**Background**
Moulding shops and machine builders plug heaters and sensors into moulds and machines many times a year. The lines carry mains power. The fitter works in a tight space, often with one free hand, among oil, coolant and warm steel. We need a heavy duty rectangular connector: one half on the machine panel, the other on a cable, supplied as a set.

**Goals**
- Six poles plus protective earth, 16 A and 500 V a pole, 6 kV impulse, pollution degree 3, with at least 8 mm of creepage between mated poles.
- Earth makes at least 1 mm of travel before any pole. The halves fit one way round only.
- Locks and unlocks in one movement of one hand, without tools or loose parts, with at most 40 N. The grip survives a careless 80 N push at either end of its travel.
- Wired on the machine with tools that every fitter carries: stranded wire of 0.75 to 2.5 mm², earth wire to 4 mm².
- IP65 when locked. A cable pull of 100 N does no harm.
- 500 matings.

**Constraints**
- Panel: four M4 screws on 70 × 32 mm round an opening of 48 × 35 mm.
- Contact carriers fix with four M3 screws on 44 × 27 mm, so that the housings also take other carriers of this size.
- Cable entry thread PG16 (22.5 mm × 1.411 mm), for round cable of 10 to 14 mm.
- Room above the panel: 125 × 80 mm in plan and 100 mm high, including all movement of the lock.
- Mass at most 350 g without cable.
- Surroundings from −25 to +100 °C, with oil and splashed coolant.
- 100,000 sets a year, at a factory cost of at most 9 euros a set.

## Design

**What the brief loads and where**

Three things set the sizes. The lock must squeeze a water seal round the whole rim with 40 N at the hand. The poles need 8 mm of creepage inside a 44 × 27 mm screw pattern. The cable pulls with 100 N on a housing that only one hand has closed. Each pole should lose little heat: at an assumed 1 milliohm, 16² × 0.001 = 0.26 W.

**Cable out of the side**

A gland on the roof is the simplest casting. But the roof stands 74 mm above the panel and the gland adds 32 mm, so it would reach 106 mm against the limit of 100. The cable therefore leaves one short side, rising at 18°. The set is then 110 mm long and 88 mm high.

**One lever for one hand**

Corner screws need a tool. A lever at each end needs two movements, one of them under the cable. I use a single lever on the base that spans the housing, with a hook at each end that pulls down a 5 mm peg on the hood. It swings 45°, and its tab reaches 50 mm from the pivot, so the set needs 71 mm of the 80 mm width.

The hook's edge leans 10°, so the peg passes a dead centre 0.24 mm below its locked place. The seal's rebound then keeps the lever shut without a spring.

Just before closing, about 110 N of seal load and an estimated 30 N of contact friction act 3.2 mm off the pivot. Friction at 0.2 adds 4.1 mm. The tab needs 140 × 7.3 / 45 = 23 N.

The lever is 1.5 mm C45 strip, pierced and bent in a progressive die, then hardened and tempered. It turns on two shouldered rivets. When open, it lands on a rib of the base; without the rib it would swing about 10° further, onto the panel or the heads of its screws. An 80 N push there puts 80 × 45 / 10 = 360 N on the rib, and about 320 N on the rivet beside it. That bends the rivet's 4 mm section to about 150 MPa.

**A rim seal that the hand can close**

A solid rubber strip 1.7 mm wide and 5.5 mm high, squeezed by 1 mm, is strained 18 %. At about 1 MPa over 184 mm of rim it pushes back with over 300 N, and the tab would need more than 50 N. A lip that bows outward takes the same 1 mm at an estimated 125 N. It is NBR, compression moulded and bonded to the base.

The lip can't hold the hood sideways. A spigot on the base enters the hood by 2.5 mm with 0.3 mm of play, or 0.16 mm once coated. The inserts have 0.25 mm, so the spigot takes the cable's pull. Its top also stops a rocking hood after 0.55 mm, while the far side still squeezes the seal by 0.45 mm.

**Housings in aluminium**

The locked seal loads each peg with 63 N, which is 63 × 2.05 / 12.3 = 10.5 MPa of standing bending. Unfilled nylon creeps under that at 100 °C. Zinc would hold, but the two castings contain roughly 50 cm³ of metal, and zinc would add about 200 g to a set limited to 350 g. Die-cast aluminium A380 suits the volume and serves the cost aim, since only holes, threads and the gland's face are cut afterwards. It asks for draft of 1.2° outside and 2.5° in the room under the base's insert, and side slides for the hood. Both castings are powder coated, with threads and earth faces masked.

**Six poles inside the screw pattern**

One row of six terminals at 8 mm spacing is 46 mm long and leaves no room for earth contacts in a 48 mm opening. Two rows of three on an 8 × 8 mm grid leave both ends free.

Across a flat face, 2.5 mm pins on that grid are only 5.5 mm apart. So each pin stands in a turret 2.8 mm high, which enters a well in the other half. The shortest mated path becomes 1.05 + 2.05 + 2.6 + 2.05 + 1.05 = 8.8 mm, or about 8.5 mm over the turrets' rounded edges. The terminal screws sit deep in moulded ports; a backed-off head is still 5.6 mm from the base's wall.

Both inserts are injection moulded in flame-retardant polycarbonate (PC V0). Three unequally placed ribs on the socket block let it enter the shroud one way only.

**Terminals for a screwdriver**

Crimped contacts are smaller, but need a special tool on the machine. Each contact therefore has a cross screw, M3 × 5. A 0.3 mm bronze leaf lies between the turning tip and the strands. The wire pocket is set 0.75 mm off centre, which leaves 2.15 mm of thread.

Pins are turned from brass. Sockets are turned from phosphor bronze, because their four leaves must spring. Both are silver plated. The pin enters its socket by 6.2 mm.

The cost aim decides the back of the inserts: the same retainer, earth bracket, saddle and wire protector serve both halves, which saves a second tool for each.

**Earth at both ends**

A bronze spring in the hood slides on a bronze blade in the base at each end. They meet with about 9 mm of travel left, the pins with 6.2 mm. The insert's fixing screws clamp each strip on a 1.5 mm steel bracket and so bond it to the casting. One bracket in each half takes the earth wire under an M4 screw and saddle. The other bracket's tapped collar stays empty, which is cheaper than a second die.

**Gland and bought parts**

The gland is moulded in PA6. Its nut bends twelve fingers inward on an NBR sleeve, which starts at 14.2 mm and closes to an estimated 9 mm. Toward its pressed-in foot the bore widens to 14.7 mm; at 14.2 mm the press would close it to about 13.7 mm, too tight for the thickest cable. The flange gasket and gland washer are cut from NBR sheet. Screws and lock washers are bought; the M3 × 10 fixing screws are waisted, so that they stay captive in the brackets' tapped ears.

**Order of assembly**

1. Stake earth strips and brackets on the inserts.
2. Load contacts and wire protectors, snap on the retainers, and start the terminal, earth and fixing screws.
3. Bond the rim seal to the base, then set the rivets through the lever with sealant.
4. Screw one insert into each housing.
5. Build the gland into the hood.
6. Stand the base on its gasket, mate the halves and close the lever.

**Check against the brief**

- Creepage: met, 8.5 mm. Rated current and 6 kV impulse: to be tested; the air from screw head to wall has only 0.1 mm to spare over the handbook's 5.5 mm, so its tolerances must be summed.
- Earth first: met, by about 2.8 mm. One way round: met by the ribs.
- One movement, no tools or loose parts: met. Hand force: about 23 N by estimate, to lock or to unlock; to be tested.
- 80 N push: to be tested. At the locked end the pegs see about 22 MPa. The open end has one rib only, so one rivet takes nearly everything.
- Wire sizes and fitter's tools: PH1 and PH2 screwdrivers and a 27 mm spanner do it; clamping of the smallest and largest wires is to be tested.
- IP65, 100 N cable pull and 500 matings: to be tested. The spigot's wall is only about 1.2 mm at its top.
- Panel, insert and PG16 interfaces: met, drawn to 70 × 32, 44 × 27 and 22.5 × 1.411 mm. Cable of 10 to 14 mm: to be tested for grip, and at 14 mm for threading, since the pressed-in sleeve leaves only about 14 mm at its narrowest. That is no play, so its bore must be widened first.
- Room: met, 110 × 71 × 88 mm. Mass: met, about 310 g.
- Temperature, oil and coolant: to be tested; 100 °C is near the limit of ordinary NBR, so the seals may need HNBR.
- Cost: not costed; pieces and assembly must be priced against the 9 euros. Die casting, moulding, stamping and the shared pieces serve it.

I accept one weak spot: the contact face is this design's own, so each half mates only with its partner. Another stays open. The 70 µm powder coat on peg, rebate and spigot eats 0.21 mm of the hood's 0.55 mm of overtravel, and the dead centre takes 0.24 mm. If the castings' tolerances need more than the 0.1 mm left, the rebate must be deepened.

**Live pins**

Exposed pins are safe only if the sockets are wired to the live side. So the set comes in two versions. Where the panel brings the power, the sockets sit in the base, as drawn. Where the cable brings it, the inserts are exchanged, each with its contacts and earth strips, and the sockets sit in the hood. Both inserts fit either housing, so the second version needs no new piece; the model builds it when CABLE_LIVE is set. The buyer must still order the version that suits the live side.

design.py (build123d, millimetres) builds the pieces and their assembly, and ends with product, the parts list, where each made piece names the folder of its shop programs. Its other words: bodies: what moves as one, the first standing still; joins: how the copies of a body hold; joints: a tree, each at 0 in the pose drawn; after: joints that move first; holds_by: the pair that keeps a setting, or hand, or load; stops: copies that meet at the end of a range; followers: pushed along until they touch; order: each copy with the way it comes from, and how far; show: about six seconds of the product at work; stands: false if it is held, hung or bolted down; mounted: what a wall, door or bench holds; comes_out: pulls right out; pushed: stays until it is moved on; bends: pressed aside as the other moves; limbs: a latch, tab or flap that bends as part of its piece; yearly: how many are made in a year; spec: the ratings, loads, sizes and flows of such a product.

FILE: design.py
"""Heavy duty rectangular connector, size 6B, 6 poles + earth, 16 A 500 V: side-entry hood, bulkhead base, one lever."""
from functools import cache
from math import atan2, cos, degrees, radians, sin, tan

from build123d import *


# Housings; heights from the underside of the flange
LENGTH, WIDTH, CORNER = 60, 43, 5
DRAFT_OUT, DRAFT_IN = 1.2, 2.5
FLANGE_L, FLANGE_T, FLANGE_R, FLANGE_EDGE = 80, 4.5, 3.5, 0.8
PANEL_HOLES, PANEL_HOLE_D = (70, 32), 4.5  # size 6B bulkhead pattern, for M4
FIXING, M3, M3_CORE = (44, 27), 3, 2.5  # size 6B insert pattern
POST_R, POST_H = 3, 7.5  # tapped corner bosses
SHOULDER_Z, RIM_Z = 23.5, 28
SPIGOT, SPIGOT_H, SPIGOT_LEAD = (55.6, 38.6, 2.8), 7, 0.3  # carries the rim seal and enters the hood
SPIGOT_PLAY, OVERTRAVEL = 0.3, 0.55  # to the hood's rebate, before coating: sideways, and down to the stop
OPENING, LEDGE = (52.4, 35.4, 2.5), 0.4
FEMALE_Z, MALE_Z = 16, 38  # the faces that the inserts are screwed to
PIVOT_Z, PIVOT_HOLE_D = 20, 4
STOP_Y, STOP_W = -9.5, 4  # a rib at the far end stops the open lever above the panel screws
SEAL_SQUEEZE, SEAL_FOOT, SEAL_WALL = 1, (1.7, 1.5), 1.1
SEAL_KNEE, SEAL_TIP = (1.2, 3.2), 0.3  # the lip's inner face, from the spigot
GASKET_T, GASKET_WINDOW, GASKET_HOLE_D = 1, (52, 35), 3.8  # covers the flange; its holes hug the M4 screws

# Hood; heights from its rim
HOOD_H, HOOD_EDGE, HOOD_ROOF = 45, 3, 2.5
SEAM_Z = 34  # widest line, where the die parts
HOOD_ROWS = [(0, 59.6, WIDTH), (9, 59.6, WIDTH), (10.5, 59.6, 41), (SEAM_Z, LENGTH, WIDTH), (HOOD_H, 59.2, 42.2)]  # height, length, width
HOOD_ROOM, HOOD_DRAFT, HOOD_FILLET = (55.2, 37.4, 2.5), 1.2, 1.6
HOOD_TAP, HOOD_DRILL = 8.5, 10.5  # depths of the M3 holes
PEG_D, PEG_Z, PEG_SPAN = 5, 7.5, 72
NECK_X, NECK_LEAN = -15, 33  # where the cable boss leaves the roof
NECK_FACETS = [25, 78, 90, 108, 158, 180]  # degrees from the top of the boss at which its facets end
BOSS_AT, BOSS_D, BOSS_RISE, BOSS_L = (-36, 0, 38), 28, 18, 9.5
PG_D, PG_PITCH, PG_DRILL = 22.5, 1.411, 21.25  # PG16, DIN 40430
PG_TAP_DEPTH, PG_DRILL_DEPTH = 12, 15

# Lever, about its pivot
LEVER_T, LEVER_W, LEVER_BEND = 1.5, 65.2, 3
BAR_Y, BAR_LOW, BAR_TOP = -30, 12, 21.5
TAB_W, TAB_L, TAB_R, TAB_BEND, TAB_ANGLE = 31, 10, 5, 2.3, 86
TAB_Z, RAMP_L, RAMP_R = 22, 2.5, 8  # the bar's edge sweeps up into the tab
EYE_R, CHEEK_TOP = 7, 26
DIMPLE_D, DIMPLE_H, DIMPLE_Y, DIMPLE_GRID = 1.8, 0.35, 5.2, (5.3, 4.8, 5, 2)
OVER_CENTRE, HOOK_L, HOOK_R, SWING = 10, 11, 3, 45  # the hook's edge locks this many degrees past dead centre
LIP_GAP = 0.8  # under the peg, so that it passes the hook's lip at dead centre with its coat on
CHEEK_HOLE_AT, CHEEK_HOLE_D = (-2.5, 8), 3.5
JOURNAL_D, RIVET_HEAD_D, RIVET_HEAD_H, PLAY = 5.5, 8.5, 1.5, 0.2
SHANK_D, TAIL_D, TAIL_H = 3.9, 5.5, 0.7  # set wet with sealant, its 90 degree shoulder in a countersink

# Gland for cable of 10 to 14; heights from the face of the boss
WASHER_D, WASHER_T, WASHER_SQUEEZE = 29, 2, 0.3
GLAND_AF, HEX_H, HEX_CORNERS, NUT_CORNERS = 27, 5.5, 30.5, 29.2
ENTRY_L, ENTRY_BORE, GLAND_BORE, SEAT_T = 8, 17.8, 15, 2
NUT_THREAD, NUT_PITCH, NUT_THREAD_L = 24, 2, 9.5
FINGERS, FINGER_D, FINGER_T, FINGER_L, FINGER_GAP = 12, 21.2, 0.9, 11, 1.5
SLEEVE_BORE, SLEEVE_L, SLEEVE_FOOT, SLEEVE_GRIP = 14.2, 12.3, 1.5, 0.2  # its foot seals in a recess below the fingers
SLEEVE_FOOT_BORE, SLEEVE_TAPER_L = 14.7, 4.5  # wider toward the foot, which closes when it is pressed in
NUT_GAP, NUT_L, NUT_HEX_L, DOME_D, DOME_R, MOUTH_D = 3.5, 21.5, 14.5, 25.6, 7, 15
NUT_NECK_D, NUT_NECK_L = 26.8, 1.2
CONE_L = 3.1  # with the nut run home, the sleeve is closed to under 9
RIBS, RIB_PITCH, RIB_DEPTH = 13, 1, 0.35
NUT_TURN, BODY_TURN = -68, 20

# Inserts; heights from the screwed face toward the mate
CABLE_LIVE = False  # True for the version whose cable brings the power: sockets in the hood, pins in the base
PITCH, COLUMNS, ROWS, DRAFT = 8, 3, 2, 0.5
DECK, DECK_T, DECK_NOTCH = (50, 33.6, 1), 2, 3.5  # lies on the earth plates and closes the housing
BACK, BACK_Z, CELL = (25.6, 17.6, 1.5), -13, 6.5  # terminal block with a square cell for each contact
PORT_D, PORT_OUTSIDE, PORT_Y = 6, 8.8, 15.5  # screw ports
BLOCK, BORE_D, ENTRY_D, ENTRY_T, CORING_D = (24, 16, 2), 4.8, 2.9, 1, 3  # socket block
KEYS, KEY = [(-PITCH, 1), (PITCH, 1), (0, -1)], (2.4, 1.5)  # place and side of the polarising ribs
SHROUD_T, SHROUD_PLAY, LEAD_IN, EARTH_POCKET, FACE_GAP = 1.5, 0.25, 0.7, (36, 8, 1), 0.8
PIN_HOLE_D, TURRET_D, TURRET_H, WELL_D = 2.6, 4.7, 2.8, 5.4  # a turret round each pin enters a well in the block: over 8 of creepage
BARB_Z, BARB_H, BARB_W, BARB_L = -4, 0.6, 4, 2.5
STUD_AT, STUD_D, STUD_HEAD_D, STUD_HEAD_H = (16.5, 9.5), 2.4, 4, 1  # heat-staked over the brackets
COVER_T, WIRE_ENTRY_D, ENTRY_OFFSET, LOOP_T, LOOP_BAR, FIT = 1.5, 3.8, 0.4, 1.2, 1.8, 0.1  # retainer

# Contacts, from their shoulder
TERMINAL_D, TERMINAL_L, COLLAR_D, TERMINAL_SCREW_L = 6, 10, 4.6, 5
WIRE_D, WIRE_DEPTH, WIRE_OFFSET, CLAMP_Z = 3.2, 7.5, 0.75, -6  # pocket for 0.75 to 2.5 mm2, wider than the screw
LEAF_T, LEAF_W, LEAF_Y, LEAF_BEND, LEAF_PAD, LEAF_HOLE_D = 0.3, 2.2, 0.35, 0.9, 5, 3.2  # wire protector; the screw closes it to 0.65 mm2
PIN_D, PIN_L, PIN_NOSE = 2.5, 13, 1
SOCKET_D, SOCKET_L, SOCKET_BORE, SOCKET_LEAD, SLIT_W, SLIT_L = 3.6, 11.2, 2.4, 0.3, 0.5, 9  # the pin spreads the four leaves
BAND_L, THROAT_D, THROAT_L = 2, 2.6, 5

# Earth: at each end of an insert, the fixing screws clamp a contact strip on a steel bracket
PLATE_X, EAR_R, RELIEF, M3_CLEAR = 13.7, 3.3, 1.5, 3.4
BRACKET_T, LUG_BEND, STRIP_T, STRIP_BEND, STRIP_NOTCH_X = 1.5, 1, 0.5, 1.5, 18.5
TONGUE_W, BLADE_X, BLADE_H = 7, 14.5, 16  # the blade lies on two ribs of the socket block
SPRING_X, SPRING_H, SPRING_PRESS, SPRING_LEAD = 16.3, 15, 0.75, (1.3, 1.8)  # bent twice as far as the shroud has play
LUG_X, LUG_W, LUG_Z, LUG_H, LUG_COLLAR = 19.2, 10, -7, 12, 1.5  # earth terminal, tapped in a drawn collar
M4, M4_CLEAR, EARTH_SCREW_L, M3_HEAD, M4_HEAD = 4, 4.3, 6, (5.6, 2.4), (8, 3.1)
SADDLE_T, SADDLE_L, SADDLE_LIP, SADDLE_BEND = 1, 9, 4, 0.5  # its lips straddle the lug and keep the wire in
FIXING_SCREW_L, WAIST_D, WAIST_L = 10, 2.2, 4  # captive: the waist turns freely in the bracket's tapped ear
LOCK_WASHER = (3.6, 6.2, 0.8)  # bore, outside and thickness, pressed flat

SEAT_Z = BRACKET_T + STRIP_T
DECK_Z = SEAT_Z + DECK_T
MATING_H = MALE_Z - FEMALE_Z - 2 * DECK_Z - FACE_GAP
LOOP_X, LOOP_W = (BACK[0] + LOOP_T) / 2 + FIT, BARB_W + 4 * FIT + 2 * LOOP_BAR
CATCH_Z = BARB_Z - BACK_Z + 2 * FIT
PLUG_H = SEAT_Z - TERMINAL_L - 2 * FIT - BACK_Z
PEG_REACH = RIM_Z + PEG_Z - PIVOT_Z
CHEEK_Y = BAR_Y + LEVER_BEND + LEVER_T
LOWER_EDGE = [(CHEEK_Y, BAR_LOW), (-3, -EYE_R)]
HEX_Z = WASHER_T - WASHER_SQUEEZE
FINGER_Z = HEX_Z + HEX_H + NUT_THREAD_L
SLEEVE_Z = FINGER_Z - SLEEVE_FOOT
NUT_Z = HEX_Z + HEX_H + NUT_GAP
CONE_Z = FINGER_Z + FINGER_L - NUT_Z
WALL_X = LENGTH / 2 - (PIVOT_Z - JOURNAL_D / 2) * tan(radians(DRAFT_OUT))
GRIP = WALL_X - OPENING[0] / 2
JOURNAL_L = LEVER_W / 2 + PLAY - WALL_X
BOSS = Plane(BOSS_AT, x_dir=(0, -1, 0), z_dir=(-cos(radians(BOSS_RISE)), 0, sin(radians(BOSS_RISE))))
NECK = Plane((NECK_X, 0, HOOD_H), x_dir=(0, -1, 0), z_dir=(-cos(radians(NECK_LEAN)), 0, sin(radians(NECK_LEAN))))
UP = (Align.CENTER, Align.CENTER, Align.MIN)
DOWN = (Align.CENTER, Align.CENTER, Align.MAX)
EARS = GridLocations(*FIXING, 2, 2).local_locations
POLES = [((column - (COLUMNS - 1) / 2) * PITCH, side * PITCH / 2) for side in (1, -1) for column in range(COLUMNS)]
CELLS = GridLocations(PITCH, PITCH + LEAF_T, COLUMNS, ROWS).local_locations


def outline(*corners):
    """A face through corners (x, y) or (x, y, radius)."""
    with BuildSketch() as face:
        Polygon(*[c[:2] for c in corners], align=None)
        for x, y, radius in (c for c in corners if len(c) == 3):
            fillet(face.vertices().sort_by_distance((x, y, 0))[0], radius)
    return face.sketch if face.face().normal_at().Z > 0 else Sketch([-face.face()])


def turned(*corners):
    """A solid of revolution about z through corners (r, z) or (r, z, radius)."""
    with BuildPart() as body:
        with BuildSketch(Plane.XZ):
            add(outline(*corners))
        revolve(axis=Axis.Z)
    return body.part


def washer(bore, outside, thickness):
    return turned((bore / 2, 0), (outside / 2, 0), (outside / 2, thickness), (bore / 2, thickness))


def drilled(d, depth, point=118):
    """A drilled hole from z = 0 down, with the drill's point."""
    return turned((0, 0), (d / 2, 0), (d / 2, -depth), (0, -depth - d / 2 / tan(radians(point / 2))))


def bent(points, thickness, radius):
    """The section of a strip along its middle line, with that inside radius at the bends."""
    with BuildSketch() as section:
        with BuildLine():
            FilletPolyline(*points, radius=radius + thickness / 2)
        trace(line_width=thickness)
    return section.sketch


def corner_posts():
    """Section of the four tapped bosses, each tied slantwise into its corner of the housing."""
    with BuildSketch() as posts:
        for ear in EARS:
            x, y, _ = ear.position
            with Locations(ear * Rot(0, 0, degrees(atan2(y / abs(y), x / abs(x)))) * Pos(2 * POST_R, 0)):
                SlotCenterToCenter(4 * POST_R, 2 * POST_R)
    return posts.sketch


def base_room():
    """The room under the base's insert, drafted toward the panel."""
    with BuildPart() as room:
        with BuildSketch(Plane.XY.offset(FEMALE_Z)):
            RectangleRounded(*OPENING)
            offset(amount=-LEDGE)
        extrude(amount=-FEMALE_Z, taper=-DRAFT_IN)
        with BuildSketch(Plane.XY.offset(FEMALE_Z)):
            add(corner_posts())
        extrude(amount=-POST_H, taper=DRAFT_IN, mode=Mode.SUBTRACT)
    return room.part


def lever_stop():
    """The rib that the cheek's lower edge lands on."""
    front, back = ((Pos(0, 0, PIVOT_Z) * Rot(SWING, 0, 0) * Pos(0, y, z)).position for y, z in LOWER_EDGE)
    with BuildPart() as rib:
        with BuildSketch(), Locations((LEVER_W / 2 - STOP_W / 2, STOP_Y)):
            RectangleRounded(STOP_W + 1, STOP_W, 0.8)
        extrude(amount=PIVOT_Z, taper=DRAFT_OUT)
        split(bisect_by=Plane(front, z_dir=Vector(1, 0, 0).cross(back - front)), keep=Keep.BOTTOM)
    return rib.part


def base_casting():
    with BuildPart() as tower:
        Box(2 * LENGTH, 2 * WIDTH, FLANGE_T, align=UP)
        with BuildSketch():
            RectangleRounded(LENGTH, WIDTH, CORNER)
        extrude(amount=SHOULDER_Z, taper=DRAFT_OUT)
        fillet(tower.faces().filter_by(Plane.XY).sort_by(Axis.Z)[1].inner_wires()[0].edges(), FLANGE_EDGE)
        with BuildSketch():
            RectangleRounded(LENGTH + 4 * FLANGE_EDGE, WIDTH, CORNER + 2 * FLANGE_EDGE)
        extrude(amount=SHOULDER_Z, taper=DRAFT_OUT, mode=Mode.INTERSECT)
    with BuildPart() as base:
        with BuildSketch():
            RectangleRounded(FLANGE_L, WIDTH, FLANGE_R)
        extrude(amount=FLANGE_T, taper=DRAFT_OUT)
        fillet(base.edges().group_by(Axis.Z)[-1], FLANGE_EDGE)
        add(tower)
        add(lever_stop())
        fillet(base.edges(Select.NEW), 0.5)
        with BuildSketch(Plane.XY.offset(SHOULDER_Z)):
            RectangleRounded(*SPIGOT)
        extrude(amount=SPIGOT_H, taper=DRAFT_OUT)
        chamfer(base.edges().group_by(Axis.Z)[-1], SPIGOT_LEAD)
        add(base_room(), mode=Mode.SUBTRACT)
        with BuildPart(mode=Mode.SUBTRACT) as mouth:
            with BuildSketch(Plane.XY.offset(FEMALE_Z)):
                RectangleRounded(*OPENING)
            extrude(amount=RIM_Z, taper=-DRAFT_OUT)
            fillet(mouth.edges().group_by(Axis.Z)[0], 0.3)
        with BuildSketch(Plane.XY.offset(FLANGE_T)):
            with GridLocations(*PANEL_HOLES, 2, 2):
                Circle(PANEL_HOLE_D / 2)
        extrude(amount=-FLANGE_T, taper=-DRAFT_IN, mode=Mode.SUBTRACT)
    return base.part


def make_base():
    with BuildPart() as base:
        add(base_casting())
        with Locations((0, 0, FEMALE_Z)), GridLocations(*FIXING, 2, 2):
            Cylinder(M3 / 2, POST_H, align=DOWN, mode=Mode.SUBTRACT)
        with Locations([Plane((side * WALL_X, 0, PIVOT_Z), z_dir=(side, 0, 0)) for side in (1, -1)]):
            CounterSinkHole(PIVOT_HOLE_D / 2, JOURNAL_D / 2, GRIP + 1, 90)
    return base.part


def hood_plan(length, width):
    """The ends are crowned by the draft of the die's side slides."""
    x, y = length / 2 - width / 2 * tan(radians(DRAFT_OUT)), width / 2
    return outline((length / 2, 0), (x, y, CORNER), (-x, y, CORNER), (-length / 2, 0), (-x, -y, CORNER), (x, -y, CORNER))


@cache
def hood_outside():
    with BuildPart() as hood:
        for z, length, width in HOOD_ROWS:
            with BuildSketch(Plane.XY.offset(z)):
                add(hood_plan(length, width))
        loft(ruled=True)
        fillet(hood.edges().group_by(Axis.Z)[-1], HOOD_EDGE)
        split(bisect_by=NECK, keep=Keep.BOTTOM)
        # The cable boss: each edge of the slanted section runs out into an arc of the round face
        neck = hood.faces().filter_by(NECK)[0].outer_wire()
        angles = sorted({*NECK_FACETS, *(360 - a for a in NECK_FACETS)})
        arcs = [Edge.make_circle(BOSS_D / 2, BOSS, 90 + a, 90 + b) for a, b in zip(angles, angles[1:] + angles[:1])]
        add(Solid.make_loft([neck, Wire(arcs)], ruled=True))
        with Locations(Plane.YZ.shift_origin((0, 0, PEG_Z))):
            Cylinder(PEG_D / 2, PEG_SPAN)
        fillet(hood.edges().filter_by(lambda e: abs(abs(e.center().X) - PEG_SPAN / 2) < 1e-6), 0.4)
    return hood.part


@cache
def hood_room():
    seat, slope = MALE_Z - RIM_Z, tan(radians(HOOD_DRAFT))
    with BuildSketch() as plan:
        RectangleRounded(*HOOD_ROOM)
        offset(amount=-seat * slope)
        add(corner_posts(), mode=Mode.SUBTRACT)
        offset(amount=-HOOD_FILLET)
    with BuildPart() as room:
        for z in (seat, HOOD_H - HOOD_ROOF):
            with BuildSketch(Plane.XY.offset(z)):
                add(plan.sketch)
                offset(amount=HOOD_FILLET - (z - seat) * slope)
        loft(ruled=True)
        fillet(room.edges().group_by(Axis.Z)[-1], 0.8)
        split(bisect_by=BOSS.offset(-BOSS_L), keep=Keep.BOTTOM)
        with BuildSketch(NECK.offset(1.5)), GridLocations(FIXING[1] + WIDTH / 2 - POST_R, 0, 2, 1):  # beside the cable way the wall follows the narrowing boss
            Rectangle(WIDTH / 2, 2 * HOOD_H)
        extrude(amount=BOSS_D, mode=Mode.SUBTRACT)
        with BuildSketch():
            RectangleRounded(*HOOD_ROOM)
        extrude(amount=seat, taper=HOOD_DRAFT)
        with BuildSketch():  # the rebate that takes the base's spigot
            RectangleRounded(*SPIGOT)
            offset(amount=SPIGOT_PLAY - (RIM_Z - SHOULDER_Z) * slope)
        extrude(amount=SHOULDER_Z + SPIGOT_H + OVERTRAVEL - RIM_Z, taper=HOOD_DRAFT)
    return room.part


def make_hood():
    with BuildPart() as hood:
        add(hood_outside())
        add(hood_room(), mode=Mode.SUBTRACT)
        with Locations(BOSS):
            add(drilled(PG_DRILL, PG_DRILL_DEPTH), mode=Mode.SUBTRACT)
            Cylinder(PG_D / 2, PG_TAP_DEPTH, align=DOWN, mode=Mode.SUBTRACT)
        with Locations(Location((0, 0, MALE_Z - RIM_Z), (180, 0, 0))), GridLocations(*FIXING, 2, 2):
            add(drilled(M3_CORE, HOOD_DRILL), mode=Mode.SUBTRACT)
            Cylinder(M3 / 2, HOOD_TAP, align=DOWN, mode=Mode.SUBTRACT)
    return hood.part


def cheek():
    """A cheek of the lever in (y, z): the eye round the pivot, and the hook, whose straight edge is the cam."""
    r, lean = PEG_D / 2, radians(OVER_CENTRE)
    throat = PEG_REACH + r / cos(lean)
    lip, back = PEG_REACH - r - LIP_GAP, EYE_R + 0.5
    return outline(LOWER_EDGE[0], (*LOWER_EDGE[1], EYE_R), (back, -EYE_R, EYE_R), (back, EYE_R, 8), (2, lip, 2),
                   (-r, lip, r), (-r, throat + r * tan(lean), r), (HOOK_L, throat - HOOK_L * tan(lean), HOOK_R),
                   (HOOK_L, CHEEK_TOP, 6), (-10, CHEEK_TOP, 20), (CHEEK_Y + 2, BAR_TOP, 8), (CHEEK_Y, BAR_TOP))


def tab_root():
    """The middle of the bar in (x, z), up to the tab's bend."""
    w = TAB_W / 2
    right = [(w + 2 * RAMP_L, BAR_LOW), (w + 2 * RAMP_L, BAR_TOP), (w + RAMP_L, BAR_TOP, RAMP_R), (w, TAB_Z)]
    return outline(*right, *[(-x, *rest) for x, *rest in reversed(right)])


def lever_tab():
    """Plan of the thumb tab, from the end of its bend."""
    return outline((-TAB_W / 2, 0), (-TAB_W / 2, -TAB_L, TAB_R), (TAB_W / 2, -TAB_L, TAB_R), (TAB_W / 2, 0))


def make_lever():
    x, y = (LEVER_W - LEVER_T) / 2, BAR_Y + LEVER_T / 2
    hinge = Axis((0, BAR_Y - TAB_BEND, TAB_Z), (1, 0, 0))
    root = Plane((0, y, TAB_Z), x_dir=(1, 0, 0), z_dir=(0, 1, 0))
    tab = Plane(Location(hinge.position, (TAB_ANGLE, 0, 0)) * Pos(-hinge.position) * root.location)
    with BuildPart() as lever:
        with BuildSketch(Plane.XY.offset(BAR_LOW)):
            add(bent([(-x, CHEEK_Y + 1), (-x, y), (x, y), (x, CHEEK_Y + 1)], LEVER_T, LEVER_BEND))
        extrude(amount=BAR_TOP - BAR_LOW)
        with BuildSketch(Plane.YZ.offset(-x), Plane.YZ.offset(x)):
            add(cheek())
            Circle((JOURNAL_D + PLAY) / 2, mode=Mode.SUBTRACT)
            with Locations(CHEEK_HOLE_AT):
                Circle(CHEEK_HOLE_D / 2, mode=Mode.SUBTRACT)
        extrude(amount=LEVER_T / 2, both=True)
        with BuildSketch(Plane.XZ.offset(-y)):
            add(tab_root())
        extrude(amount=LEVER_T / 2, both=True)
        with BuildSketch(Plane.XY.offset(TAB_Z)), Locations((0, y)):
            Rectangle(TAB_W, LEVER_T)
        revolve(axis=hinge, revolution_arc=TAB_ANGLE)
        with BuildSketch(tab):
            add(lever_tab())
        extrude(amount=LEVER_T / 2, both=True)
        for face, mode in ((1, Mode.ADD), (-1, Mode.SUBTRACT)):
            with Locations(tab), Locations((0, -DIMPLE_Y, face * LEVER_T / 2)), GridLocations(*DIMPLE_GRID):
                Cone(DIMPLE_D / 2 + DIMPLE_H, DIMPLE_D / 2, DIMPLE_H, align=UP, mode=mode)
    return lever.part


def rivet_profile(shank_d, *tail):
    """Shoulder rivet, from the shoulder that bears on the base."""
    top = JOURNAL_L + RIVET_HEAD_H
    return [(0, tail[0][1]), *tail, (shank_d / 2, (shank_d - JOURNAL_D) / 2), (JOURNAL_D / 2, 0), (JOURNAL_D / 2, JOURNAL_L), (RIVET_HEAD_D / 2, JOURNAL_L, 0.3), (RIVET_HEAD_D / 2, top, 0.6), (0, top)]


def make_pivot_rivet():
    return turned(*rivet_profile(PIVOT_HOLE_D, (TAIL_D / 2, -GRIP - TAIL_H, 0.4), (TAIL_D / 2, -GRIP), (PIVOT_HOLE_D / 2, -GRIP)))


def make_rim_seal():
    """Its foot is bonded to shoulder and spigot; the hood's rim bows the lip outward."""
    (foot_w, foot_h), (knee, knee_z), top = SEAL_FOOT, SEAL_KNEE, RIM_Z - SHOULDER_Z + SEAL_SQUEEZE
    with BuildSketch() as spigot:
        RectangleRounded(*SPIGOT)
    with BuildPart() as seal:
        with BuildSketch(Plane.XZ), Locations((SPIGOT[0] / 2, 0)):
            add(outline((0, 0), (foot_w, 0), (knee + SEAL_WALL, knee_z, 2), (SEAL_TIP + SEAL_WALL, top, 0.3), (SEAL_TIP, top, 0.3),
                        (knee, knee_z, 1), (foot_w - SEAL_WALL, foot_h, 0.3), (0, foot_h)))
        sweep(path=spigot.wire())
    return seal.part


def make_flange_gasket():
    with BuildPart() as gasket:
        with BuildSketch():
            RectangleRounded(FLANGE_L, WIDTH, FLANGE_R)
            RectangleRounded(*GASKET_WINDOW, OPENING[2], mode=Mode.SUBTRACT)
            with GridLocations(*PANEL_HOLES, 2, 2):
                Circle(GASKET_HOLE_D / 2, mode=Mode.SUBTRACT)
        extrude(amount=GASKET_T)
    return gasket.part


def make_gland_washer():
    return washer(PG_D, WASHER_D, WASHER_T)


def hexagon(height, corners, taper=0):
    """The gland's spanner flats, with blunted corners that fall away at the outer end."""
    r, edge = corners / 2, (corners - DOME_D) / 2
    with BuildPart() as flats:
        with BuildSketch():
            RegularPolygon(GLAND_AF / 2, 6, major_radius=False)
        extrude(amount=height, taper=taper)
        add(turned((0, 0), (r, 0), (r - height * tan(radians(taper)), height - edge / 3), (r - edge, height), (0, height)), mode=Mode.INTERSECT)
    return flats.part


def make_gland_body():
    seat, tip, top = FINGER_D / 2 - FINGER_T, FINGER_Z + FINGER_L, HEX_Z + HEX_H
    lean, flare = FINGER_L * tan(radians(DRAFT)), (FINGER_Z + ENTRY_L) * tan(radians(DRAFT))
    with BuildPart() as body:
        with Locations((0, 0, HEX_Z)):
            add(hexagon(HEX_H, HEX_CORNERS))
        add(turned((0, -ENTRY_L), (PG_D / 2 - 0.8, -ENTRY_L), (PG_D / 2, 0.8 - ENTRY_L), (PG_D / 2, top + 1), (NUT_THREAD / 2, top + 1.7),
                   (NUT_THREAD / 2, FINGER_Z - 1), (FINGER_D / 2, FINGER_Z), (FINGER_D / 2 - lean, tip, 0.4), (0, tip)))
        add(turned((0, -ENTRY_L), (ENTRY_BORE / 2 + flare, -ENTRY_L), (ENTRY_BORE / 2, SLEEVE_Z - 2 * SEAT_T), (GLAND_BORE / 2, SLEEVE_Z - SEAT_T),
                   (GLAND_BORE / 2, SLEEVE_Z), (seat - SLEEVE_GRIP, SLEEVE_Z), (seat - lean, FINGER_Z), (seat, tip), (0, tip)), mode=Mode.SUBTRACT)
        with BuildSketch(Plane.XY.offset(FINGER_Z)):
            with PolarLocations(FINGER_D / 2, FINGERS, start_angle=180 / FINGERS):
                Rectangle(4 * FINGER_T, FINGER_GAP)
        extrude(amount=FINGER_L, taper=-DRAFT, mode=Mode.SUBTRACT)
    return body.part


def make_gland_sleeve():
    r = FINGER_D / 2 - FINGER_T
    return turned((SLEEVE_FOOT_BORE / 2, 0), (r, 0), (r, SLEEVE_L - 0.3), (r - 0.3, SLEEVE_L), (SLEEVE_BORE / 2, SLEEVE_L), (SLEEVE_BORE / 2, SLEEVE_TAPER_L))


def nut_room():
    """Thread, then the cone that closes the fingers."""
    r, depth = FINGER_D / 2, NUT_THREAD_L + 0.5
    return turned((0, 0), (NUT_THREAD / 2, 0), (NUT_THREAD / 2, depth), (r + 0.3, depth + 1), (r + 0.1, CONE_Z - 0.35), (MOUTH_D / 2, CONE_Z + CONE_L), (0, CONE_Z + CONE_L))


def make_gland_nut():
    r, mouth = DOME_D / 2, MOUTH_D / 2
    with BuildPart() as nut:
        with Locations((0, 0, NUT_NECK_L)):
            add(hexagon(NUT_HEX_L - NUT_NECK_L, NUT_CORNERS, 2 * DRAFT))
        Cylinder(NUT_NECK_D / 2, NUT_NECK_L, align=UP)
        with BuildSketch(Plane.XZ):
            with BuildLine():
                RadiusArc((r, NUT_HEX_L + 1), (mouth + 1.5, NUT_L), -DOME_R)
                Polyline((mouth + 1.5, NUT_L), (0, NUT_L), (0, NUT_HEX_L), (r, NUT_HEX_L), (r, NUT_HEX_L + 1))
            make_face()
        revolve(axis=Axis.Z)
        add(nut_room(), mode=Mode.SUBTRACT)
        add(turned((0, CONE_Z + CONE_L), (mouth, CONE_Z + CONE_L), (mouth + 0.4, NUT_L), (0, NUT_L)), mode=Mode.SUBTRACT)
        with BuildSketch(Plane.XY.offset(NUT_NECK_L)) as grooves:  # grip ribs on two opposite flats
            with GridLocations(RIB_PITCH, GLAND_AF, RIBS, 2):
                RegularPolygon(RIB_DEPTH, 4)
        for groove in grooves.sketch.faces():
            extrude(groove, NUT_L, dir=(0, -tan(radians(2 * DRAFT)) * (1 if groove.center().Y > 0 else -1), 1), mode=Mode.SUBTRACT)
    return nut.part


def cells():
    """The six cells that take the terminals from the back."""
    with BuildPart() as room:
        with BuildSketch(Plane.XY.offset(SEAT_Z)):
            with Locations(CELLS):
                RectangleRounded(CELL, CELL, 0.5)
        extrude(amount=BACK_Z - SEAT_Z, taper=-DRAFT)
    return room.part


def deck(slot_x):
    """Plan of the deck: notched for the fixing screws, slotted for the earth tongues, and open over the barbs."""
    with BuildSketch() as plan:
        RectangleRounded(*DECK)
        with GridLocations(FIXING[0] + 2 * DECK_NOTCH, FIXING[1] + 2 * DECK_NOTCH, 2, 2):
            RectangleRounded(4 * DECK_NOTCH, 4 * DECK_NOTCH, DECK_NOTCH, mode=Mode.SUBTRACT)
        for start, width in ((BACK[0] / 2, BARB_W + 2 * FIT), (slot_x, TONGUE_W + 4 * FIT)):
            with GridLocations(start + EARTH_POCKET[0] / 2, 0, 2, 1):
                Rectangle(EARTH_POCKET[0] / 2 - start, width, mode=Mode.SUBTRACT)
    return plan.sketch


def insert_back(slot_x, bore_d, staked):
    """What both inserts share: deck, terminal block, screw ports, barbs for the retainer and studs for the brackets."""
    end, z = BACK[0] / 2, SEAT_Z + CLAMP_Z
    ports = [Plane((x, 0, z), z_dir=(0, y, 0)) for x, y in POLES]
    studs = GridLocations(2 * STUD_AT[0], 2 * STUD_AT[1], 2, 2).local_locations
    with BuildPart() as back:
        with BuildSketch(Plane.XY.offset(SEAT_Z)):
            add(deck(slot_x))
        extrude(amount=DECK_T)
        with BuildSketch(Plane.XY.offset(SEAT_Z)):
            RectangleRounded(*BACK)
        extrude(amount=BACK_Z - SEAT_Z, taper=DRAFT)
        with BuildSketch(*[port.offset(PITCH - 0.5) for port in ports]):
            Circle(PORT_OUTSIDE / 2)
        extrude(amount=PORT_Y - PITCH + 0.5, taper=DRAFT)
        with Locations(ports):
            add(turned((0, PITCH / 2), (PORT_D / 2, PITCH / 2), (PORT_D / 2 + FIT, PORT_Y), (0, PORT_Y)), mode=Mode.SUBTRACT)
        with BuildSketch(Plane.XZ):
            Polygon((0, BARB_Z - BARB_L), (end - 0.2, BARB_Z - BARB_L), (end + BARB_H, BARB_Z - 0.5), (end + BARB_H, BARB_Z), (0, BARB_Z), align=None)
            mirror(about=Plane.YZ)
        extrude(amount=BARB_W / 2, both=True)
        add(cells(), mode=Mode.SUBTRACT)
        with Locations((0, 0, SEAT_Z)), Locations(POLES):
            Cylinder(bore_d / 2, DECK_T, align=UP, mode=Mode.SUBTRACT)
        with BuildSketch(Plane.XY.offset(SEAT_Z)), Locations(studs):
            Circle(STUD_D / 2)
        extrude(amount=-SEAT_Z - (0 if staked else STUD_HEAD_H * (STUD_HEAD_D / STUD_D) ** 2), taper=DRAFT)
        if staked:
            with Locations(studs):
                Cylinder(STUD_HEAD_D / 2, STUD_HEAD_H, align=DOWN)
    return back.part


def keyed_block(grow, taper, lead, ends, hand=1):
    """The socket block with its polarising ribs, its earth ends and its lead-in; grown, it gives the faces of the shroud."""
    plans = [((0, 0), *BLOCK), ((0, 0), *ends), *(((x, hand * side * BLOCK[1] / 2), KEY[0], 2 * KEY[1], 1) for x, side in KEYS)]
    rise = MATING_H - abs(lead)
    upper = grow - rise * tan(radians(taper))
    with BuildPart() as block:
        for at, length, width, radius in plans:
            for z, more in {0: grow, rise: upper, MATING_H: upper - lead}.items():
                with BuildSketch(Plane.XY.offset(DECK_Z + z)), Locations(at):
                    RectangleRounded(length + 2 * more, width + 2 * more, radius + more)
            loft(ruled=True)
    return block.part


def make_female_insert(staked=True):
    top = DECK_Z + MATING_H
    floor, r = top - TURRET_H, ENTRY_D / 2
    with BuildPart() as insert:
        add(keyed_block(0, DRAFT, LEAD_IN, (2 * BLADE_X, *EARTH_POCKET[1:])))
        with Locations(POLES):
            add(turned((0, DECK_Z), (BORE_D / 2, DECK_Z), (BORE_D / 2 - 0.15, floor - ENTRY_T), (r, floor - ENTRY_T), (r, floor - 0.5), (r + 0.5, floor),
                       (WELL_D / 2 - 0.03, floor), (WELL_D / 2, top), (0, top)), mode=Mode.SUBTRACT)
        with BuildSketch(Plane.XY.offset(DECK_Z)):
            with GridLocations(PITCH, PITCH, COLUMNS + 1, ROWS + 1):  # cored between the bores, fluted at the sides
                Circle(CORING_D / 2)
            with GridLocations(BLOCK[0] + BARB_W, 0, 2, 1):  # parts each end into two ribs
                RectangleRounded(BARB_W + 1, BARB_W + 2 * FIT, 0.8)
        extrude(amount=MATING_H, taper=-DRAFT, mode=Mode.SUBTRACT)
        add(insert_back(BLADE_X, BORE_D, staked))
    return insert.part


def make_male_insert(staked=True):
    r, top = PIN_HOLE_D / 2, DECK_Z + TURRET_H
    with BuildPart() as insert:
        add(keyed_block(SHROUD_PLAY + SHROUD_T, DRAFT, 0, EARTH_POCKET, -1))
        add(keyed_block(SHROUD_PLAY, -DRAFT, -LEAD_IN, EARTH_POCKET, -1), mode=Mode.SUBTRACT)
        add(insert_back(BLADE_X - STRIP_T, PIN_HOLE_D, staked))
        with Locations(POLES):
            add(turned((r, DECK_Z), (TURRET_D / 2, DECK_Z), (TURRET_D / 2 - 0.03, top, 0.3), (r, top)))
    return insert.part


def loop_windows():
    """The eyes of the retainer's loops, open through its plate so that the mould needs no slide."""
    with BuildPart() as windows:
        with BuildSketch(Plane.XY.offset(CATCH_Z)):
            with GridLocations(2 * LOOP_X, 0, 2, 1):
                Rectangle(LOOP_T + 2 * FIT, BARB_W + 4 * FIT)
        extrude(amount=-CATCH_Z - COVER_T, taper=-DRAFT)
    return windows.part


def wire_entries():
    """Six funnels, each set over toward its contact's pocket."""
    r = WIRE_ENTRY_D / 2
    with BuildPart() as entries:
        with GridLocations(PITCH, PITCH - 2 * ENTRY_OFFSET, COLUMNS, ROWS):
            add(turned((0, -COVER_T), (r + 0.6, -COVER_T), (r + 0.05, -0.5), (r, PLUG_H), (0, PLUG_H)))
    return entries.part


def make_retainer():
    """Plugs the cells behind the contacts; its two loops snap over the barbs. z = 0 lies on the terminal block."""
    with BuildPart() as retainer:
        with BuildSketch():
            RectangleRounded(2 * LOOP_X + LOOP_T, BACK[1], BACK[2])
        extrude(amount=-COVER_T)
        with BuildSketch():
            with Locations(CELLS):
                RectangleRounded(CELL + FIT, CELL + FIT, 0.8)
        extrude(amount=PLUG_H, taper=DRAFT)
        with Locations((0, 0, PLUG_H)), GridLocations(PITCH, 0, COLUMNS, 1):  # grooves that key the wire protectors
            Box(LEAF_W + 4 * FIT, BACK[1], LEAF_BEND + LEAF_T, align=DOWN, mode=Mode.SUBTRACT)
        with BuildSketch():
            with GridLocations(2 * LOOP_X, 0, 2, 1):
                Rectangle(LOOP_T, LOOP_W)
        extrude(amount=CATCH_Z + LOOP_BAR, taper=DRAFT)
        add(loop_windows(), mode=Mode.SUBTRACT)
        add(wire_entries(), mode=Mode.SUBTRACT)
    return retainer.part


def contact(*nose):
    """A turned contact with its screw terminal; the wire pocket lies off centre to leave more thread."""
    r = TERMINAL_D / 2
    with BuildPart() as body:
        add(turned((0, -TERMINAL_L), (r, -TERMINAL_L), (r, 0), *nose))
        with Locations(Location((0, -WIRE_OFFSET, -TERMINAL_L), (180, 0, 0))):
            add(drilled(WIRE_D, WIRE_DEPTH), mode=Mode.SUBTRACT)
        with Locations(Plane((0, -WIRE_OFFSET, CLAMP_Z), z_dir=(0, 1, 0))):
            Cylinder(M3 / 2, TERMINAL_D, align=UP, mode=Mode.SUBTRACT)
    return body.part


def make_pin():
    return contact((PIN_D / 2, 0), (PIN_D / 2, PIN_L, PIN_NOSE), (0, PIN_L))


def make_socket():
    r, floor = SOCKET_BORE / 2, SOCKET_L - SLIT_L
    with BuildPart() as socket:
        add(contact((COLLAR_D / 2, 0), (COLLAR_D / 2, DECK_T), (SOCKET_D / 2, DECK_T), (SOCKET_D / 2, SOCKET_L),
                    (r + SOCKET_LEAD, SOCKET_L), (r, SOCKET_L - SOCKET_LEAD), (0, SOCKET_L - SOCKET_LEAD)))
        with Locations((0, 0, SOCKET_L)):
            add(drilled(SOCKET_BORE, SLIT_L), mode=Mode.SUBTRACT)
        with Locations((0, 0, SOCKET_L - BAND_L)):
            Cylinder(THROAT_D / 2, THROAT_L, align=DOWN, mode=Mode.SUBTRACT)
        with Locations((0, 0, floor)), PolarLocations(0, 2, angular_range=180):
            Box(TERMINAL_D, SLIT_W, SLIT_L, align=UP, mode=Mode.SUBTRACT)
    return socket.part


# Middle lines of the bent strips: the protector's and the saddle's in (y, z), the others in (x, z) from their plate outward
LEAF_BACK = -TERMINAL_L - LEAF_BEND - LEAF_T / 2
LEAF_LINE = [((TERMINAL_D + LEAF_T) / 2, CLAMP_Z), ((TERMINAL_D + LEAF_T) / 2, LEAF_BACK), (LEAF_Y - LEAF_T / 2, LEAF_BACK), (LEAF_Y - LEAF_T / 2, CLAMP_Z + LEAF_PAD / 2)]
STRIP_MID = BRACKET_T + STRIP_T / 2
CREST_X = BLADE_X + 1.5 * STRIP_T - SPRING_PRESS
BLADE_LINE = [(STRIP_NOTCH_X, STRIP_MID), (BLADE_X + STRIP_T / 2, STRIP_MID), (BLADE_X + STRIP_T / 2, BLADE_H)]
SPRING_LINE = [(STRIP_NOTCH_X, STRIP_MID), (SPRING_X, STRIP_MID), (CREST_X, SPRING_H), (CREST_X + SPRING_LEAD[0], SPRING_H + SPRING_LEAD[1])]
LUG_LINE = [(LUG_X + LUG_BEND + 2 * FIT, BRACKET_T / 2), (LUG_X - BRACKET_T / 2, BRACKET_T / 2), (LUG_X - BRACKET_T / 2, -LUG_H)]
SADDLE_Y = (LUG_W + SADDLE_T) / 2 + SADDLE_BEND
SADDLE_LINE = [(-SADDLE_Y, -SADDLE_LIP), (-SADDLE_Y, SADDLE_T / 2), (SADDLE_Y, SADDLE_T / 2), (SADDLE_Y, -SADDLE_LIP)]


def make_wire_protector():
    """Clips round the back of a contact: the screw passes through its pad and presses its inner leg on the strands."""
    with BuildPart() as leaf:
        with BuildSketch(Plane.YZ):
            add(bent(LEAF_LINE, LEAF_T, LEAF_BEND))
        extrude(amount=LEAF_W / 2, both=True)
        with Locations(Plane((0, TERMINAL_D / 2, CLAMP_Z), x_dir=(1, 0, 0), z_dir=(0, 1, 0))):
            Box(LEAF_PAD, LEAF_PAD, LEAF_T, align=UP)
            Cylinder(LEAF_HOLE_D / 2, LEAF_T, align=UP, mode=Mode.SUBTRACT)
    return leaf.part


def earth_plate(line, width, ear_d):
    """The flat with its two screw ears, notched on its inner side, where the tongue or lug is bent out of it."""
    x, y, root, w = FIXING[0] / 2 + EAR_R, FIXING[1] / 2 + EAR_R, line[0][0], width / 2 + RELIEF
    with BuildSketch() as plate:
        add(outline((PLATE_X, -y, 1), (x, -y, EAR_R), (x, y, EAR_R), (PLATE_X, y, 1), (PLATE_X, w, 1), (root, w, 0.7), (root, -w, 0.7), (PLATE_X, -w, 1)))
        for (at_x, at_y), d in (((FIXING[0] / 2, FIXING[1] / 2), ear_d), (STUD_AT, STUD_D + FIT)):
            with Locations((at_x, at_y), (at_x, -at_y)):
                Circle(d / 2, mode=Mode.SUBTRACT)
    return plate.sketch


def earth_piece(line, width, thickness, radius, ear_d):
    with BuildPart() as piece:
        with BuildSketch(Plane.XY.offset(line[0][1])):
            add(earth_plate(line, width, ear_d))
        extrude(amount=thickness / 2, both=True)
        with BuildSketch(Plane.XZ):
            add(bent(line, thickness, radius))
        extrude(amount=width / 2, both=True)
    return piece.part


def make_earth_bracket():
    with BuildPart() as bracket:
        add(earth_piece(LUG_LINE, LUG_W, BRACKET_T, LUG_BEND, M3))
        with Locations(Plane.YZ.offset(LUG_X).shift_origin((LUG_X, 0, LUG_Z))):
            Cylinder((M4 + BRACKET_T) / 2, BRACKET_T + LUG_COLLAR, align=DOWN)
            Cylinder(M4 / 2, BRACKET_T + LUG_COLLAR, align=DOWN, mode=Mode.SUBTRACT)
    return bracket.part


def make_earth_blade():
    return earth_piece(BLADE_LINE, TONGUE_W, STRIP_T, STRIP_BEND, M3_CLEAR)


def make_earth_spring():
    return earth_piece(SPRING_LINE, TONGUE_W, STRIP_T, STRIP_BEND, M3_CLEAR)


def make_earth_saddle():
    with BuildPart() as saddle:
        with BuildSketch(Plane.YZ):
            add(bent(SADDLE_LINE, SADDLE_T, SADDLE_BEND))
        extrude(amount=SADDLE_L / 2, both=True)
        Hole(M4_CLEAR / 2)
    return saddle.part


def pan_screw(d, length, head_d, head_h):
    """ISO 7045, with a cross recess."""
    with BuildPart() as screw:
        add(turned((0, -length), (0.38 * d, -length), (d / 2, 0.12 * d - length), (d / 2, 0), (head_d / 2, 0), (head_d / 2, head_h, head_h / 2), (0, head_h)))
        with BuildSketch(Plane.XY.offset(head_h)):
            Rectangle(d, d / 4)
            Rectangle(d / 4, d)
        extrude(amount=-head_h / 2, mode=Mode.SUBTRACT)
    return screw.part


def make_terminal_screw():
    return pan_screw(M3, TERMINAL_SCREW_L, *M3_HEAD)


def make_fixing_screw():
    with BuildPart() as screw:
        add(pan_screw(M3, FIXING_SCREW_L, *M3_HEAD))
        with Locations((0, 0, -WAIST_L)):
            add(washer(WAIST_D, 2 * M3, WAIST_L), mode=Mode.SUBTRACT)
    return screw.part


def make_earth_screw():
    return pan_screw(M4, EARTH_SCREW_L, *M4_HEAD)


def make_lock_washer():
    with BuildPart() as ring:
        add(washer(*LOCK_WASHER))
        with Locations(Location((LOCK_WASHER[1] / 2, 0, LOCK_WASHER[2] / 2), (30, 0, 0))):  # the slanting split
            Box(M3, 0.25, M3, mode=Mode.SUBTRACT)
    return ring.part

# Threads
HOOD_THREAD = {"male": False, "d": PG_D, "pitch": PG_PITCH, "from": list(BOSS.origin), "to": list(BOSS.offset(-PG_TAP_DEPTH).origin)}
BODY_THREADS = [{"male": True, "d": PG_D, "pitch": PG_PITCH, "from": [0, 0, -ENTRY_L], "to": [0, 0, HEX_Z]},
                {"male": True, "d": NUT_THREAD, "pitch": NUT_PITCH, "from": [0, 0, HEX_Z + HEX_H + 1], "to": [0, 0, FINGER_Z]}]
FIXING_THREAD = {"male": True, "d": M3, "pitch": 0.5, "from": [0, 0, -WAIST_L], "to": [0, 0, -FIXING_SCREW_L]}
NUT_INSIDE = {"male": False, "d": NUT_THREAD, "pitch": NUT_PITCH, "from": [0, 0, 0], "to": [0, 0, NUT_THREAD_L + 0.5]}

# Places
BASE = Pos(0, 0, GASKET_T)
HOOD = BASE * Pos(0, 0, RIM_Z)
PIVOT = BASE * Pos(0, 0, PIVOT_Z)
GLAND = HOOD * BOSS.location
FEMALE = BASE * Pos(0, 0, FEMALE_Z)
MALE = BASE * Pos(0, 0, MALE_Z) * Rot(180, 0, 0)
if CABLE_LIVE:
    FEMALE, MALE = MALE, FEMALE
INSERTS = (FEMALE, MALE)
IN_BASE, IN_HOOD = (1, 0) if CABLE_LIVE else (0, 1)  # which of the inserts each housing takes
ENDS = (Rot(0, 0, 0), Rot(0, 0, 180))
CONTACTS = [Pos(x, y, SEAT_Z) * Rot(0, 0, 0 if y > 0 else 180) for x, y in POLES]
CLAMP = Pos(0, LEAF_Y + TERMINAL_SCREW_L, CLAMP_Z) * Rot(-90, 0, 0)  # backed off, ready for the wire
EARTH = Pos(LUG_X, 0, LUG_Z) * Rot(0, 90, 0)

if __name__ == "__main__":
    rivet, retainer, pin, socket = make_pivot_rivet(), make_retainer(), make_pin(), make_socket()
    bracket, blade, spring, saddle = make_earth_bracket(), make_earth_blade(), make_earth_spring(), make_earth_saddle()
    protector, terminal_screw, earth_screw = make_wire_protector(), make_terminal_screw(), make_earth_screw()
    fixing_screw, lock_washer = make_fixing_screw(), make_lock_washer()
    assembly = Compound(children=[
        BASE * make_base(),  # Base-1
        Location() * make_flange_gasket(),  # Flange gasket-1
        BASE * Pos(0, 0, SHOULDER_Z) * make_rim_seal(),  # Rim seal-1
        PIVOT * make_lever(),  # Lever-1
        *[PIVOT * end * Pos(WALL_X, 0, 0) * Rot(0, 90, 0) * rivet for end in ENDS],  # Pivot rivet
        HOOD * make_hood(),  # Hood-1
        GLAND * make_gland_washer(),  # Gland washer-1
        GLAND * Rot(0, 0, BODY_TURN) * make_gland_body(),  # Gland body-1
        GLAND * Pos(0, 0, SLEEVE_Z) * make_gland_sleeve(),  # Gland sleeve-1
        GLAND * Pos(0, 0, NUT_Z) * Rot(0, 0, NUT_TURN) * make_gland_nut(),  # Gland nut-1
        FEMALE * make_female_insert(),  # Female insert-1
        MALE * make_male_insert(),  # Male insert-1
        *[insert * Pos(0, 0, BACK_Z) * retainer for insert in INSERTS],  # Retainer
        *[FEMALE * place * socket for place in CONTACTS],  # Socket
        *[MALE * place * pin for place in CONTACTS],  # Pin
        *[insert * place * protector for insert in INSERTS for place in CONTACTS],  # Wire protector
        *[insert * place * CLAMP * terminal_screw for insert in INSERTS for place in CONTACTS],  # Terminal screw
        *[FEMALE * end * blade for end in ENDS],  # Earth blade
        *[MALE * end * spring for end in ENDS],  # Earth spring
        *[insert * end * bracket for insert in INSERTS for end in ENDS],  # Earth bracket
        *[insert * EARTH * saddle for insert in INSERTS],  # Earth saddle
        *[insert * EARTH * Pos(0, 0, SADDLE_T) * earth_screw for insert in INSERTS],  # Earth screw
        *[insert * ear * Pos(0, 0, SEAT_Z) * lock_washer for insert in INSERTS for ear in EARS],  # Lock washer
        *[insert * ear * Pos(0, 0, SEAT_Z + LOCK_WASHER[2]) * fixing_screw for insert in INSERTS for ear in EARS],  # Fixing screw
    ])


def made(folder, material, finish, **more):
    return {"folder": folder, "material": material, "finish": finish, **more}


def copies(name, first, last):
    return [f"{name}-{n}" for n in range(first, last + 1)]


def put(*names, way=None, travel=30):
    return {"put": list(names), **({"from": way, "travel": travel} if way else {})}


def finger(n):
    """A finger of the gland, which the nut's cone bends inward about its root."""
    turn, half = radians(360 / FINGERS * n), radians(180 / FINGERS) - FINGER_GAP / FINGER_D
    rim = [(r * cos(turn + a), r * sin(turn + a)) for r in (FINGER_D / 2 - FINGER_T - 0.2, FINGER_D / 2 + 0.2) for a in (-half, 0, half)]
    (x0, x1), (y0, y1) = ((min(v), max(v)) for v in zip(*rim))
    root = Plane(GLAND * Rot(0, 0, BODY_TURN + degrees(turn)) * Pos((FINGER_D - FINGER_T) / 2, 0, FINGER_Z + 0.5))
    return {"name": f"finger {n + 1}", "of": "Gland body-1", "box": [[x0, y0, FINGER_Z + 0.5], [x1, y1, FINGER_Z + FINGER_L + 1]],
            "at": list(root.origin), "axis": list(-root.y_dir), "range": [0, 17]}


def insert_steps(half):
    """How the female (0) or male (1) insert is built up."""
    body, contacts, strips = (("Female insert", "Socket", "Earth blade"), ("Male insert", "Pin", "Earth spring"))[half]
    side, first = 1 if half == IN_BASE else -1, 6 * half + 1
    return [
        put(f"{body}-1"),
        put(*copies(strips, 1, 2), way=[0, 0, -side], travel=35),
        put(*copies("Earth bracket", 2 * half + 1, 2 * half + 2), way=[0, 0, -side]),
        put(*copies(contacts, 1, 6), way=[0, 0, -side], travel=35),
        put(*copies("Wire protector", first, first + 5), way=[0, 0, -side]),
        put(f"Retainer-{half + 1}", way=[0, 0, -side]),
        put(*copies("Terminal screw", first, first + 2), way=[0, side, 0]),
        put(*copies("Terminal screw", first + 3, first + 5), way=[0, -side, 0]),
        put(f"Earth saddle-{half + 1}", way=[1, 0, 0]),
        put(f"Earth screw-{half + 1}", way=[1, 0, 0]),
        put(*copies("Lock washer", 4 * half + 1, 4 * half + 4), way=[0, 0, side]),
        put(*copies("Fixing screw", 4 * half + 1, 4 * half + 4), way=[0, 0, side]),
    ]


product = {
    "name": "Heavy duty rectangular connector, 6B, 6 poles + earth",
    "yearly": 100000,
    "pieces": {
        "Base": made("base", "aluminium A380", "#9a9b96 paint"),
        "Hood": made("hood", "aluminium A380", "#9a9b96 paint", threads=[HOOD_THREAD]),
        "Lever": made("lever", "steel C45", "zinc steel"),  # hardened and tempered to 30 HRC
        "Pivot rivet": made("pivot_rivet", "cold-heading steel C10C", "zinc steel", set=True),
        "Rim seal": made("rim_seal", "rubber NBR", "black rubber"),  # its lip bows under the hood; drawn unbent
        "Flange gasket": made("flange_gasket", "rubber NBR", "grey rubber"),
        "Gland washer": made("gland_washer", "rubber NBR", "black rubber"),
        "Gland sleeve": made("gland_sleeve", "rubber NBR", "black rubber"),
        "Gland body": made("gland_body", "PA6", "#c9c8ce plastic", threads=BODY_THREADS),
        "Gland nut": made("gland_nut", "PA6", "#c9c8ce plastic", threads=[NUT_INSIDE]),
        "Female insert": made("female_insert", "PC V0", "#cbc8b6 plastic", set=True),
        "Male insert": made("male_insert", "PC V0", "#cbc8b6 plastic", set=True),
        "Retainer": made("retainer", "PC V0", "#cbc8b6 plastic"),
        "Socket": made("socket", "phosphor bronze", "silver"),  # its four leaves spring open round the pin; drawn unbent
        "Pin": made("pin", "brass C360", "silver"),
        "Wire protector": made("wire_protector", "phosphor bronze", "nickel", flexible=True),
        "Earth bracket": made("earth_bracket", "steel DC01", "nickel"),
        "Earth blade": made("earth_blade", "phosphor bronze", "nickel"),
        "Earth spring": made("earth_spring", "phosphor bronze", "nickel", flexible=True),
        "Earth saddle": made("earth_saddle", "steel DC01", "nickel"),
        "Terminal screw": {"bought": "ISO7045 M3x5"},
        "Fixing screw": {"bought": "captive pan head screw M3x10, waisted shank, 6 of thread", "material": "zinc steel", "finish": "zinc steel", "grams": 0.8, "threads": [FIXING_THREAD]},
        "Earth screw": {"bought": "ISO7045 M4x6"},
        "Lock washer": {"bought": "spring lock washer M3, DIN 127 B, 3.1 x 6.2 x 0.8", "material": "zinc steel", "finish": "zinc steel", "grams": 0.1},
    },
    "bodies": {
        "base": ["Base-1"],
        "lever": ["Lever-1"],
        "hood": ["Hood-1", "Gland washer-1", "Gland body-1", "Gland sleeve-1", *(name for step in insert_steps(IN_HOOD) for name in step["put"])],
        "nut": ["Gland nut-1"],
    },
    "joins": [
        *[[rivet, "Base-1", "stake"] for rivet in copies("Pivot rivet", 1, 2)],
        ["Rim seal-1", "Base-1", "glue"],
        ["Gland sleeve-1", "Gland body-1", "press"],
        *[["Female insert-1", plate, "stake"] for plate in copies("Earth blade", 1, 2) + copies("Earth bracket", 1, 2)],
        *[["Male insert-1", plate, "stake"] for plate in copies("Earth spring", 1, 2) + copies("Earth bracket", 3, 4)],
        ["Retainer-1", "Female insert-1", "snap"],
        ["Retainer-2", "Male insert-1", "snap"],
    ],
    "joints": [
        {"name": "lever", "type": "hinge", "on": "base", "moves": "lever", "at": list(PIVOT.position), "axis": [1, 0, 0], "range": [0, SWING], "holds_by": ["Lever-1", "Hood-1"]},
        # The cam draws the hood 0.2 past its locked place; unlocked, the contacts' friction holds it until a hand pulls
        {"name": "plug", "type": "slide", "on": "base", "moves": "hood", "at": list(HOOD.position), "axis": [0, 0, 1], "range": [-OVERTRAVEL, 35], "comes_out": True, "after": {"lever": SWING}, "holds_by": "hand"},
        {"name": "nut", "type": "screw", "on": "hood", "moves": "nut", "at": list(GLAND.position), "axis": list(BOSS.z_dir), "pitch": NUT_PITCH, "range": [-360 * NUT_GAP / NUT_PITCH, 360 * 3], "comes_out": True},
    ],
    "stops": [
        {"joint": "lever", "at": 0, "between": ["Lever-1", "Hood-1"]},
        {"joint": "lever", "at": SWING, "between": ["Lever-1", "Base-1"]},
        {"joint": "plug", "at": -OVERTRAVEL, "between": ["Hood-1", "Base-1"]},
    ],
    "followers": [{"joint": "plug", "between": ["Hood-1", "Lever-1"], "pushed": True},  # the seal's rebound also lifts the hood as the lever opens
                  *[{"joint": f"finger {n + 1}", "between": [f"finger {n + 1}", "Gland nut-1"], "toward": -1} for n in range(FINGERS)]],
    "limbs": [finger(n) for n in range(FINGERS)],
    "bends": [
        ["Rim seal-1", "Hood-1"],
        ["Gland sleeve-1", "Gland body-1"],
        *[[f"Earth spring-{n}", other] for n in (1, 2) for other in (f"Earth blade-{n}", "Female insert-1")],
    ],
    "order": [
        put("Flange gasket-1"),
        put("Base-1", way=[0, 0, 1]),
        put("Rim seal-1", way=[0, 0, 1]),
        put("Lever-1", way=[0, -1, 0], travel=45),
        put("Pivot rivet-1", way=[1, 0, 0]),
        put("Pivot rivet-2", way=[-1, 0, 0]),
        {"group": "lower", "steps": insert_steps(IN_BASE)},
        put("@lower", way=[0, 0, 1], travel=50),
        {"group": "hood", "steps": [
            put("Hood-1"),
            {"group": "upper", "steps": insert_steps(IN_HOOD)},
            put("@upper", way=[0, 0, -1], travel=40),
            *[put(name, way=list(BOSS.z_dir)) for name in ("Gland washer-1", "Gland body-1", "Gland sleeve-1", "Gland nut-1")],
        ]},
        put("@hood", way=[0, 0, 1], travel=40),  # the lever is swung open for this step and shut after it
    ],
    "show": [
        {"move": {"nut": -360}, "seconds": 1.5},
        {"move": {"lever": SWING}, "seconds": 1},
        {"move": {"plug": 35}, "seconds": 1.5},
        {"move": {"plug": SEAL_SQUEEZE}, "seconds": 1.5},  # the hood lands on the seal, and the lever draws it down
        {"move": {"lever": 0}, "seconds": 1},
    ],
    "stands": False,
    "mounted": ["Base-1", "Flange gasket-1"],  # the installer's four M4 screws squeeze the gasket on the panel; drawn unsqueezed
    "spec": {
        "volts": 500,
        "ip": 65,
        "size": [110, 64, 88],
        "grams": 310,
        "mates": [["Base-1", "holes 70x32"], ["Hood-1", "PG16"]],
        "loads": [{"joint": "lever", "newtons": 80}, {"on": "Gland body-1", "newtons": 100, "way": list(BOSS.z_dir)}],
    },
}
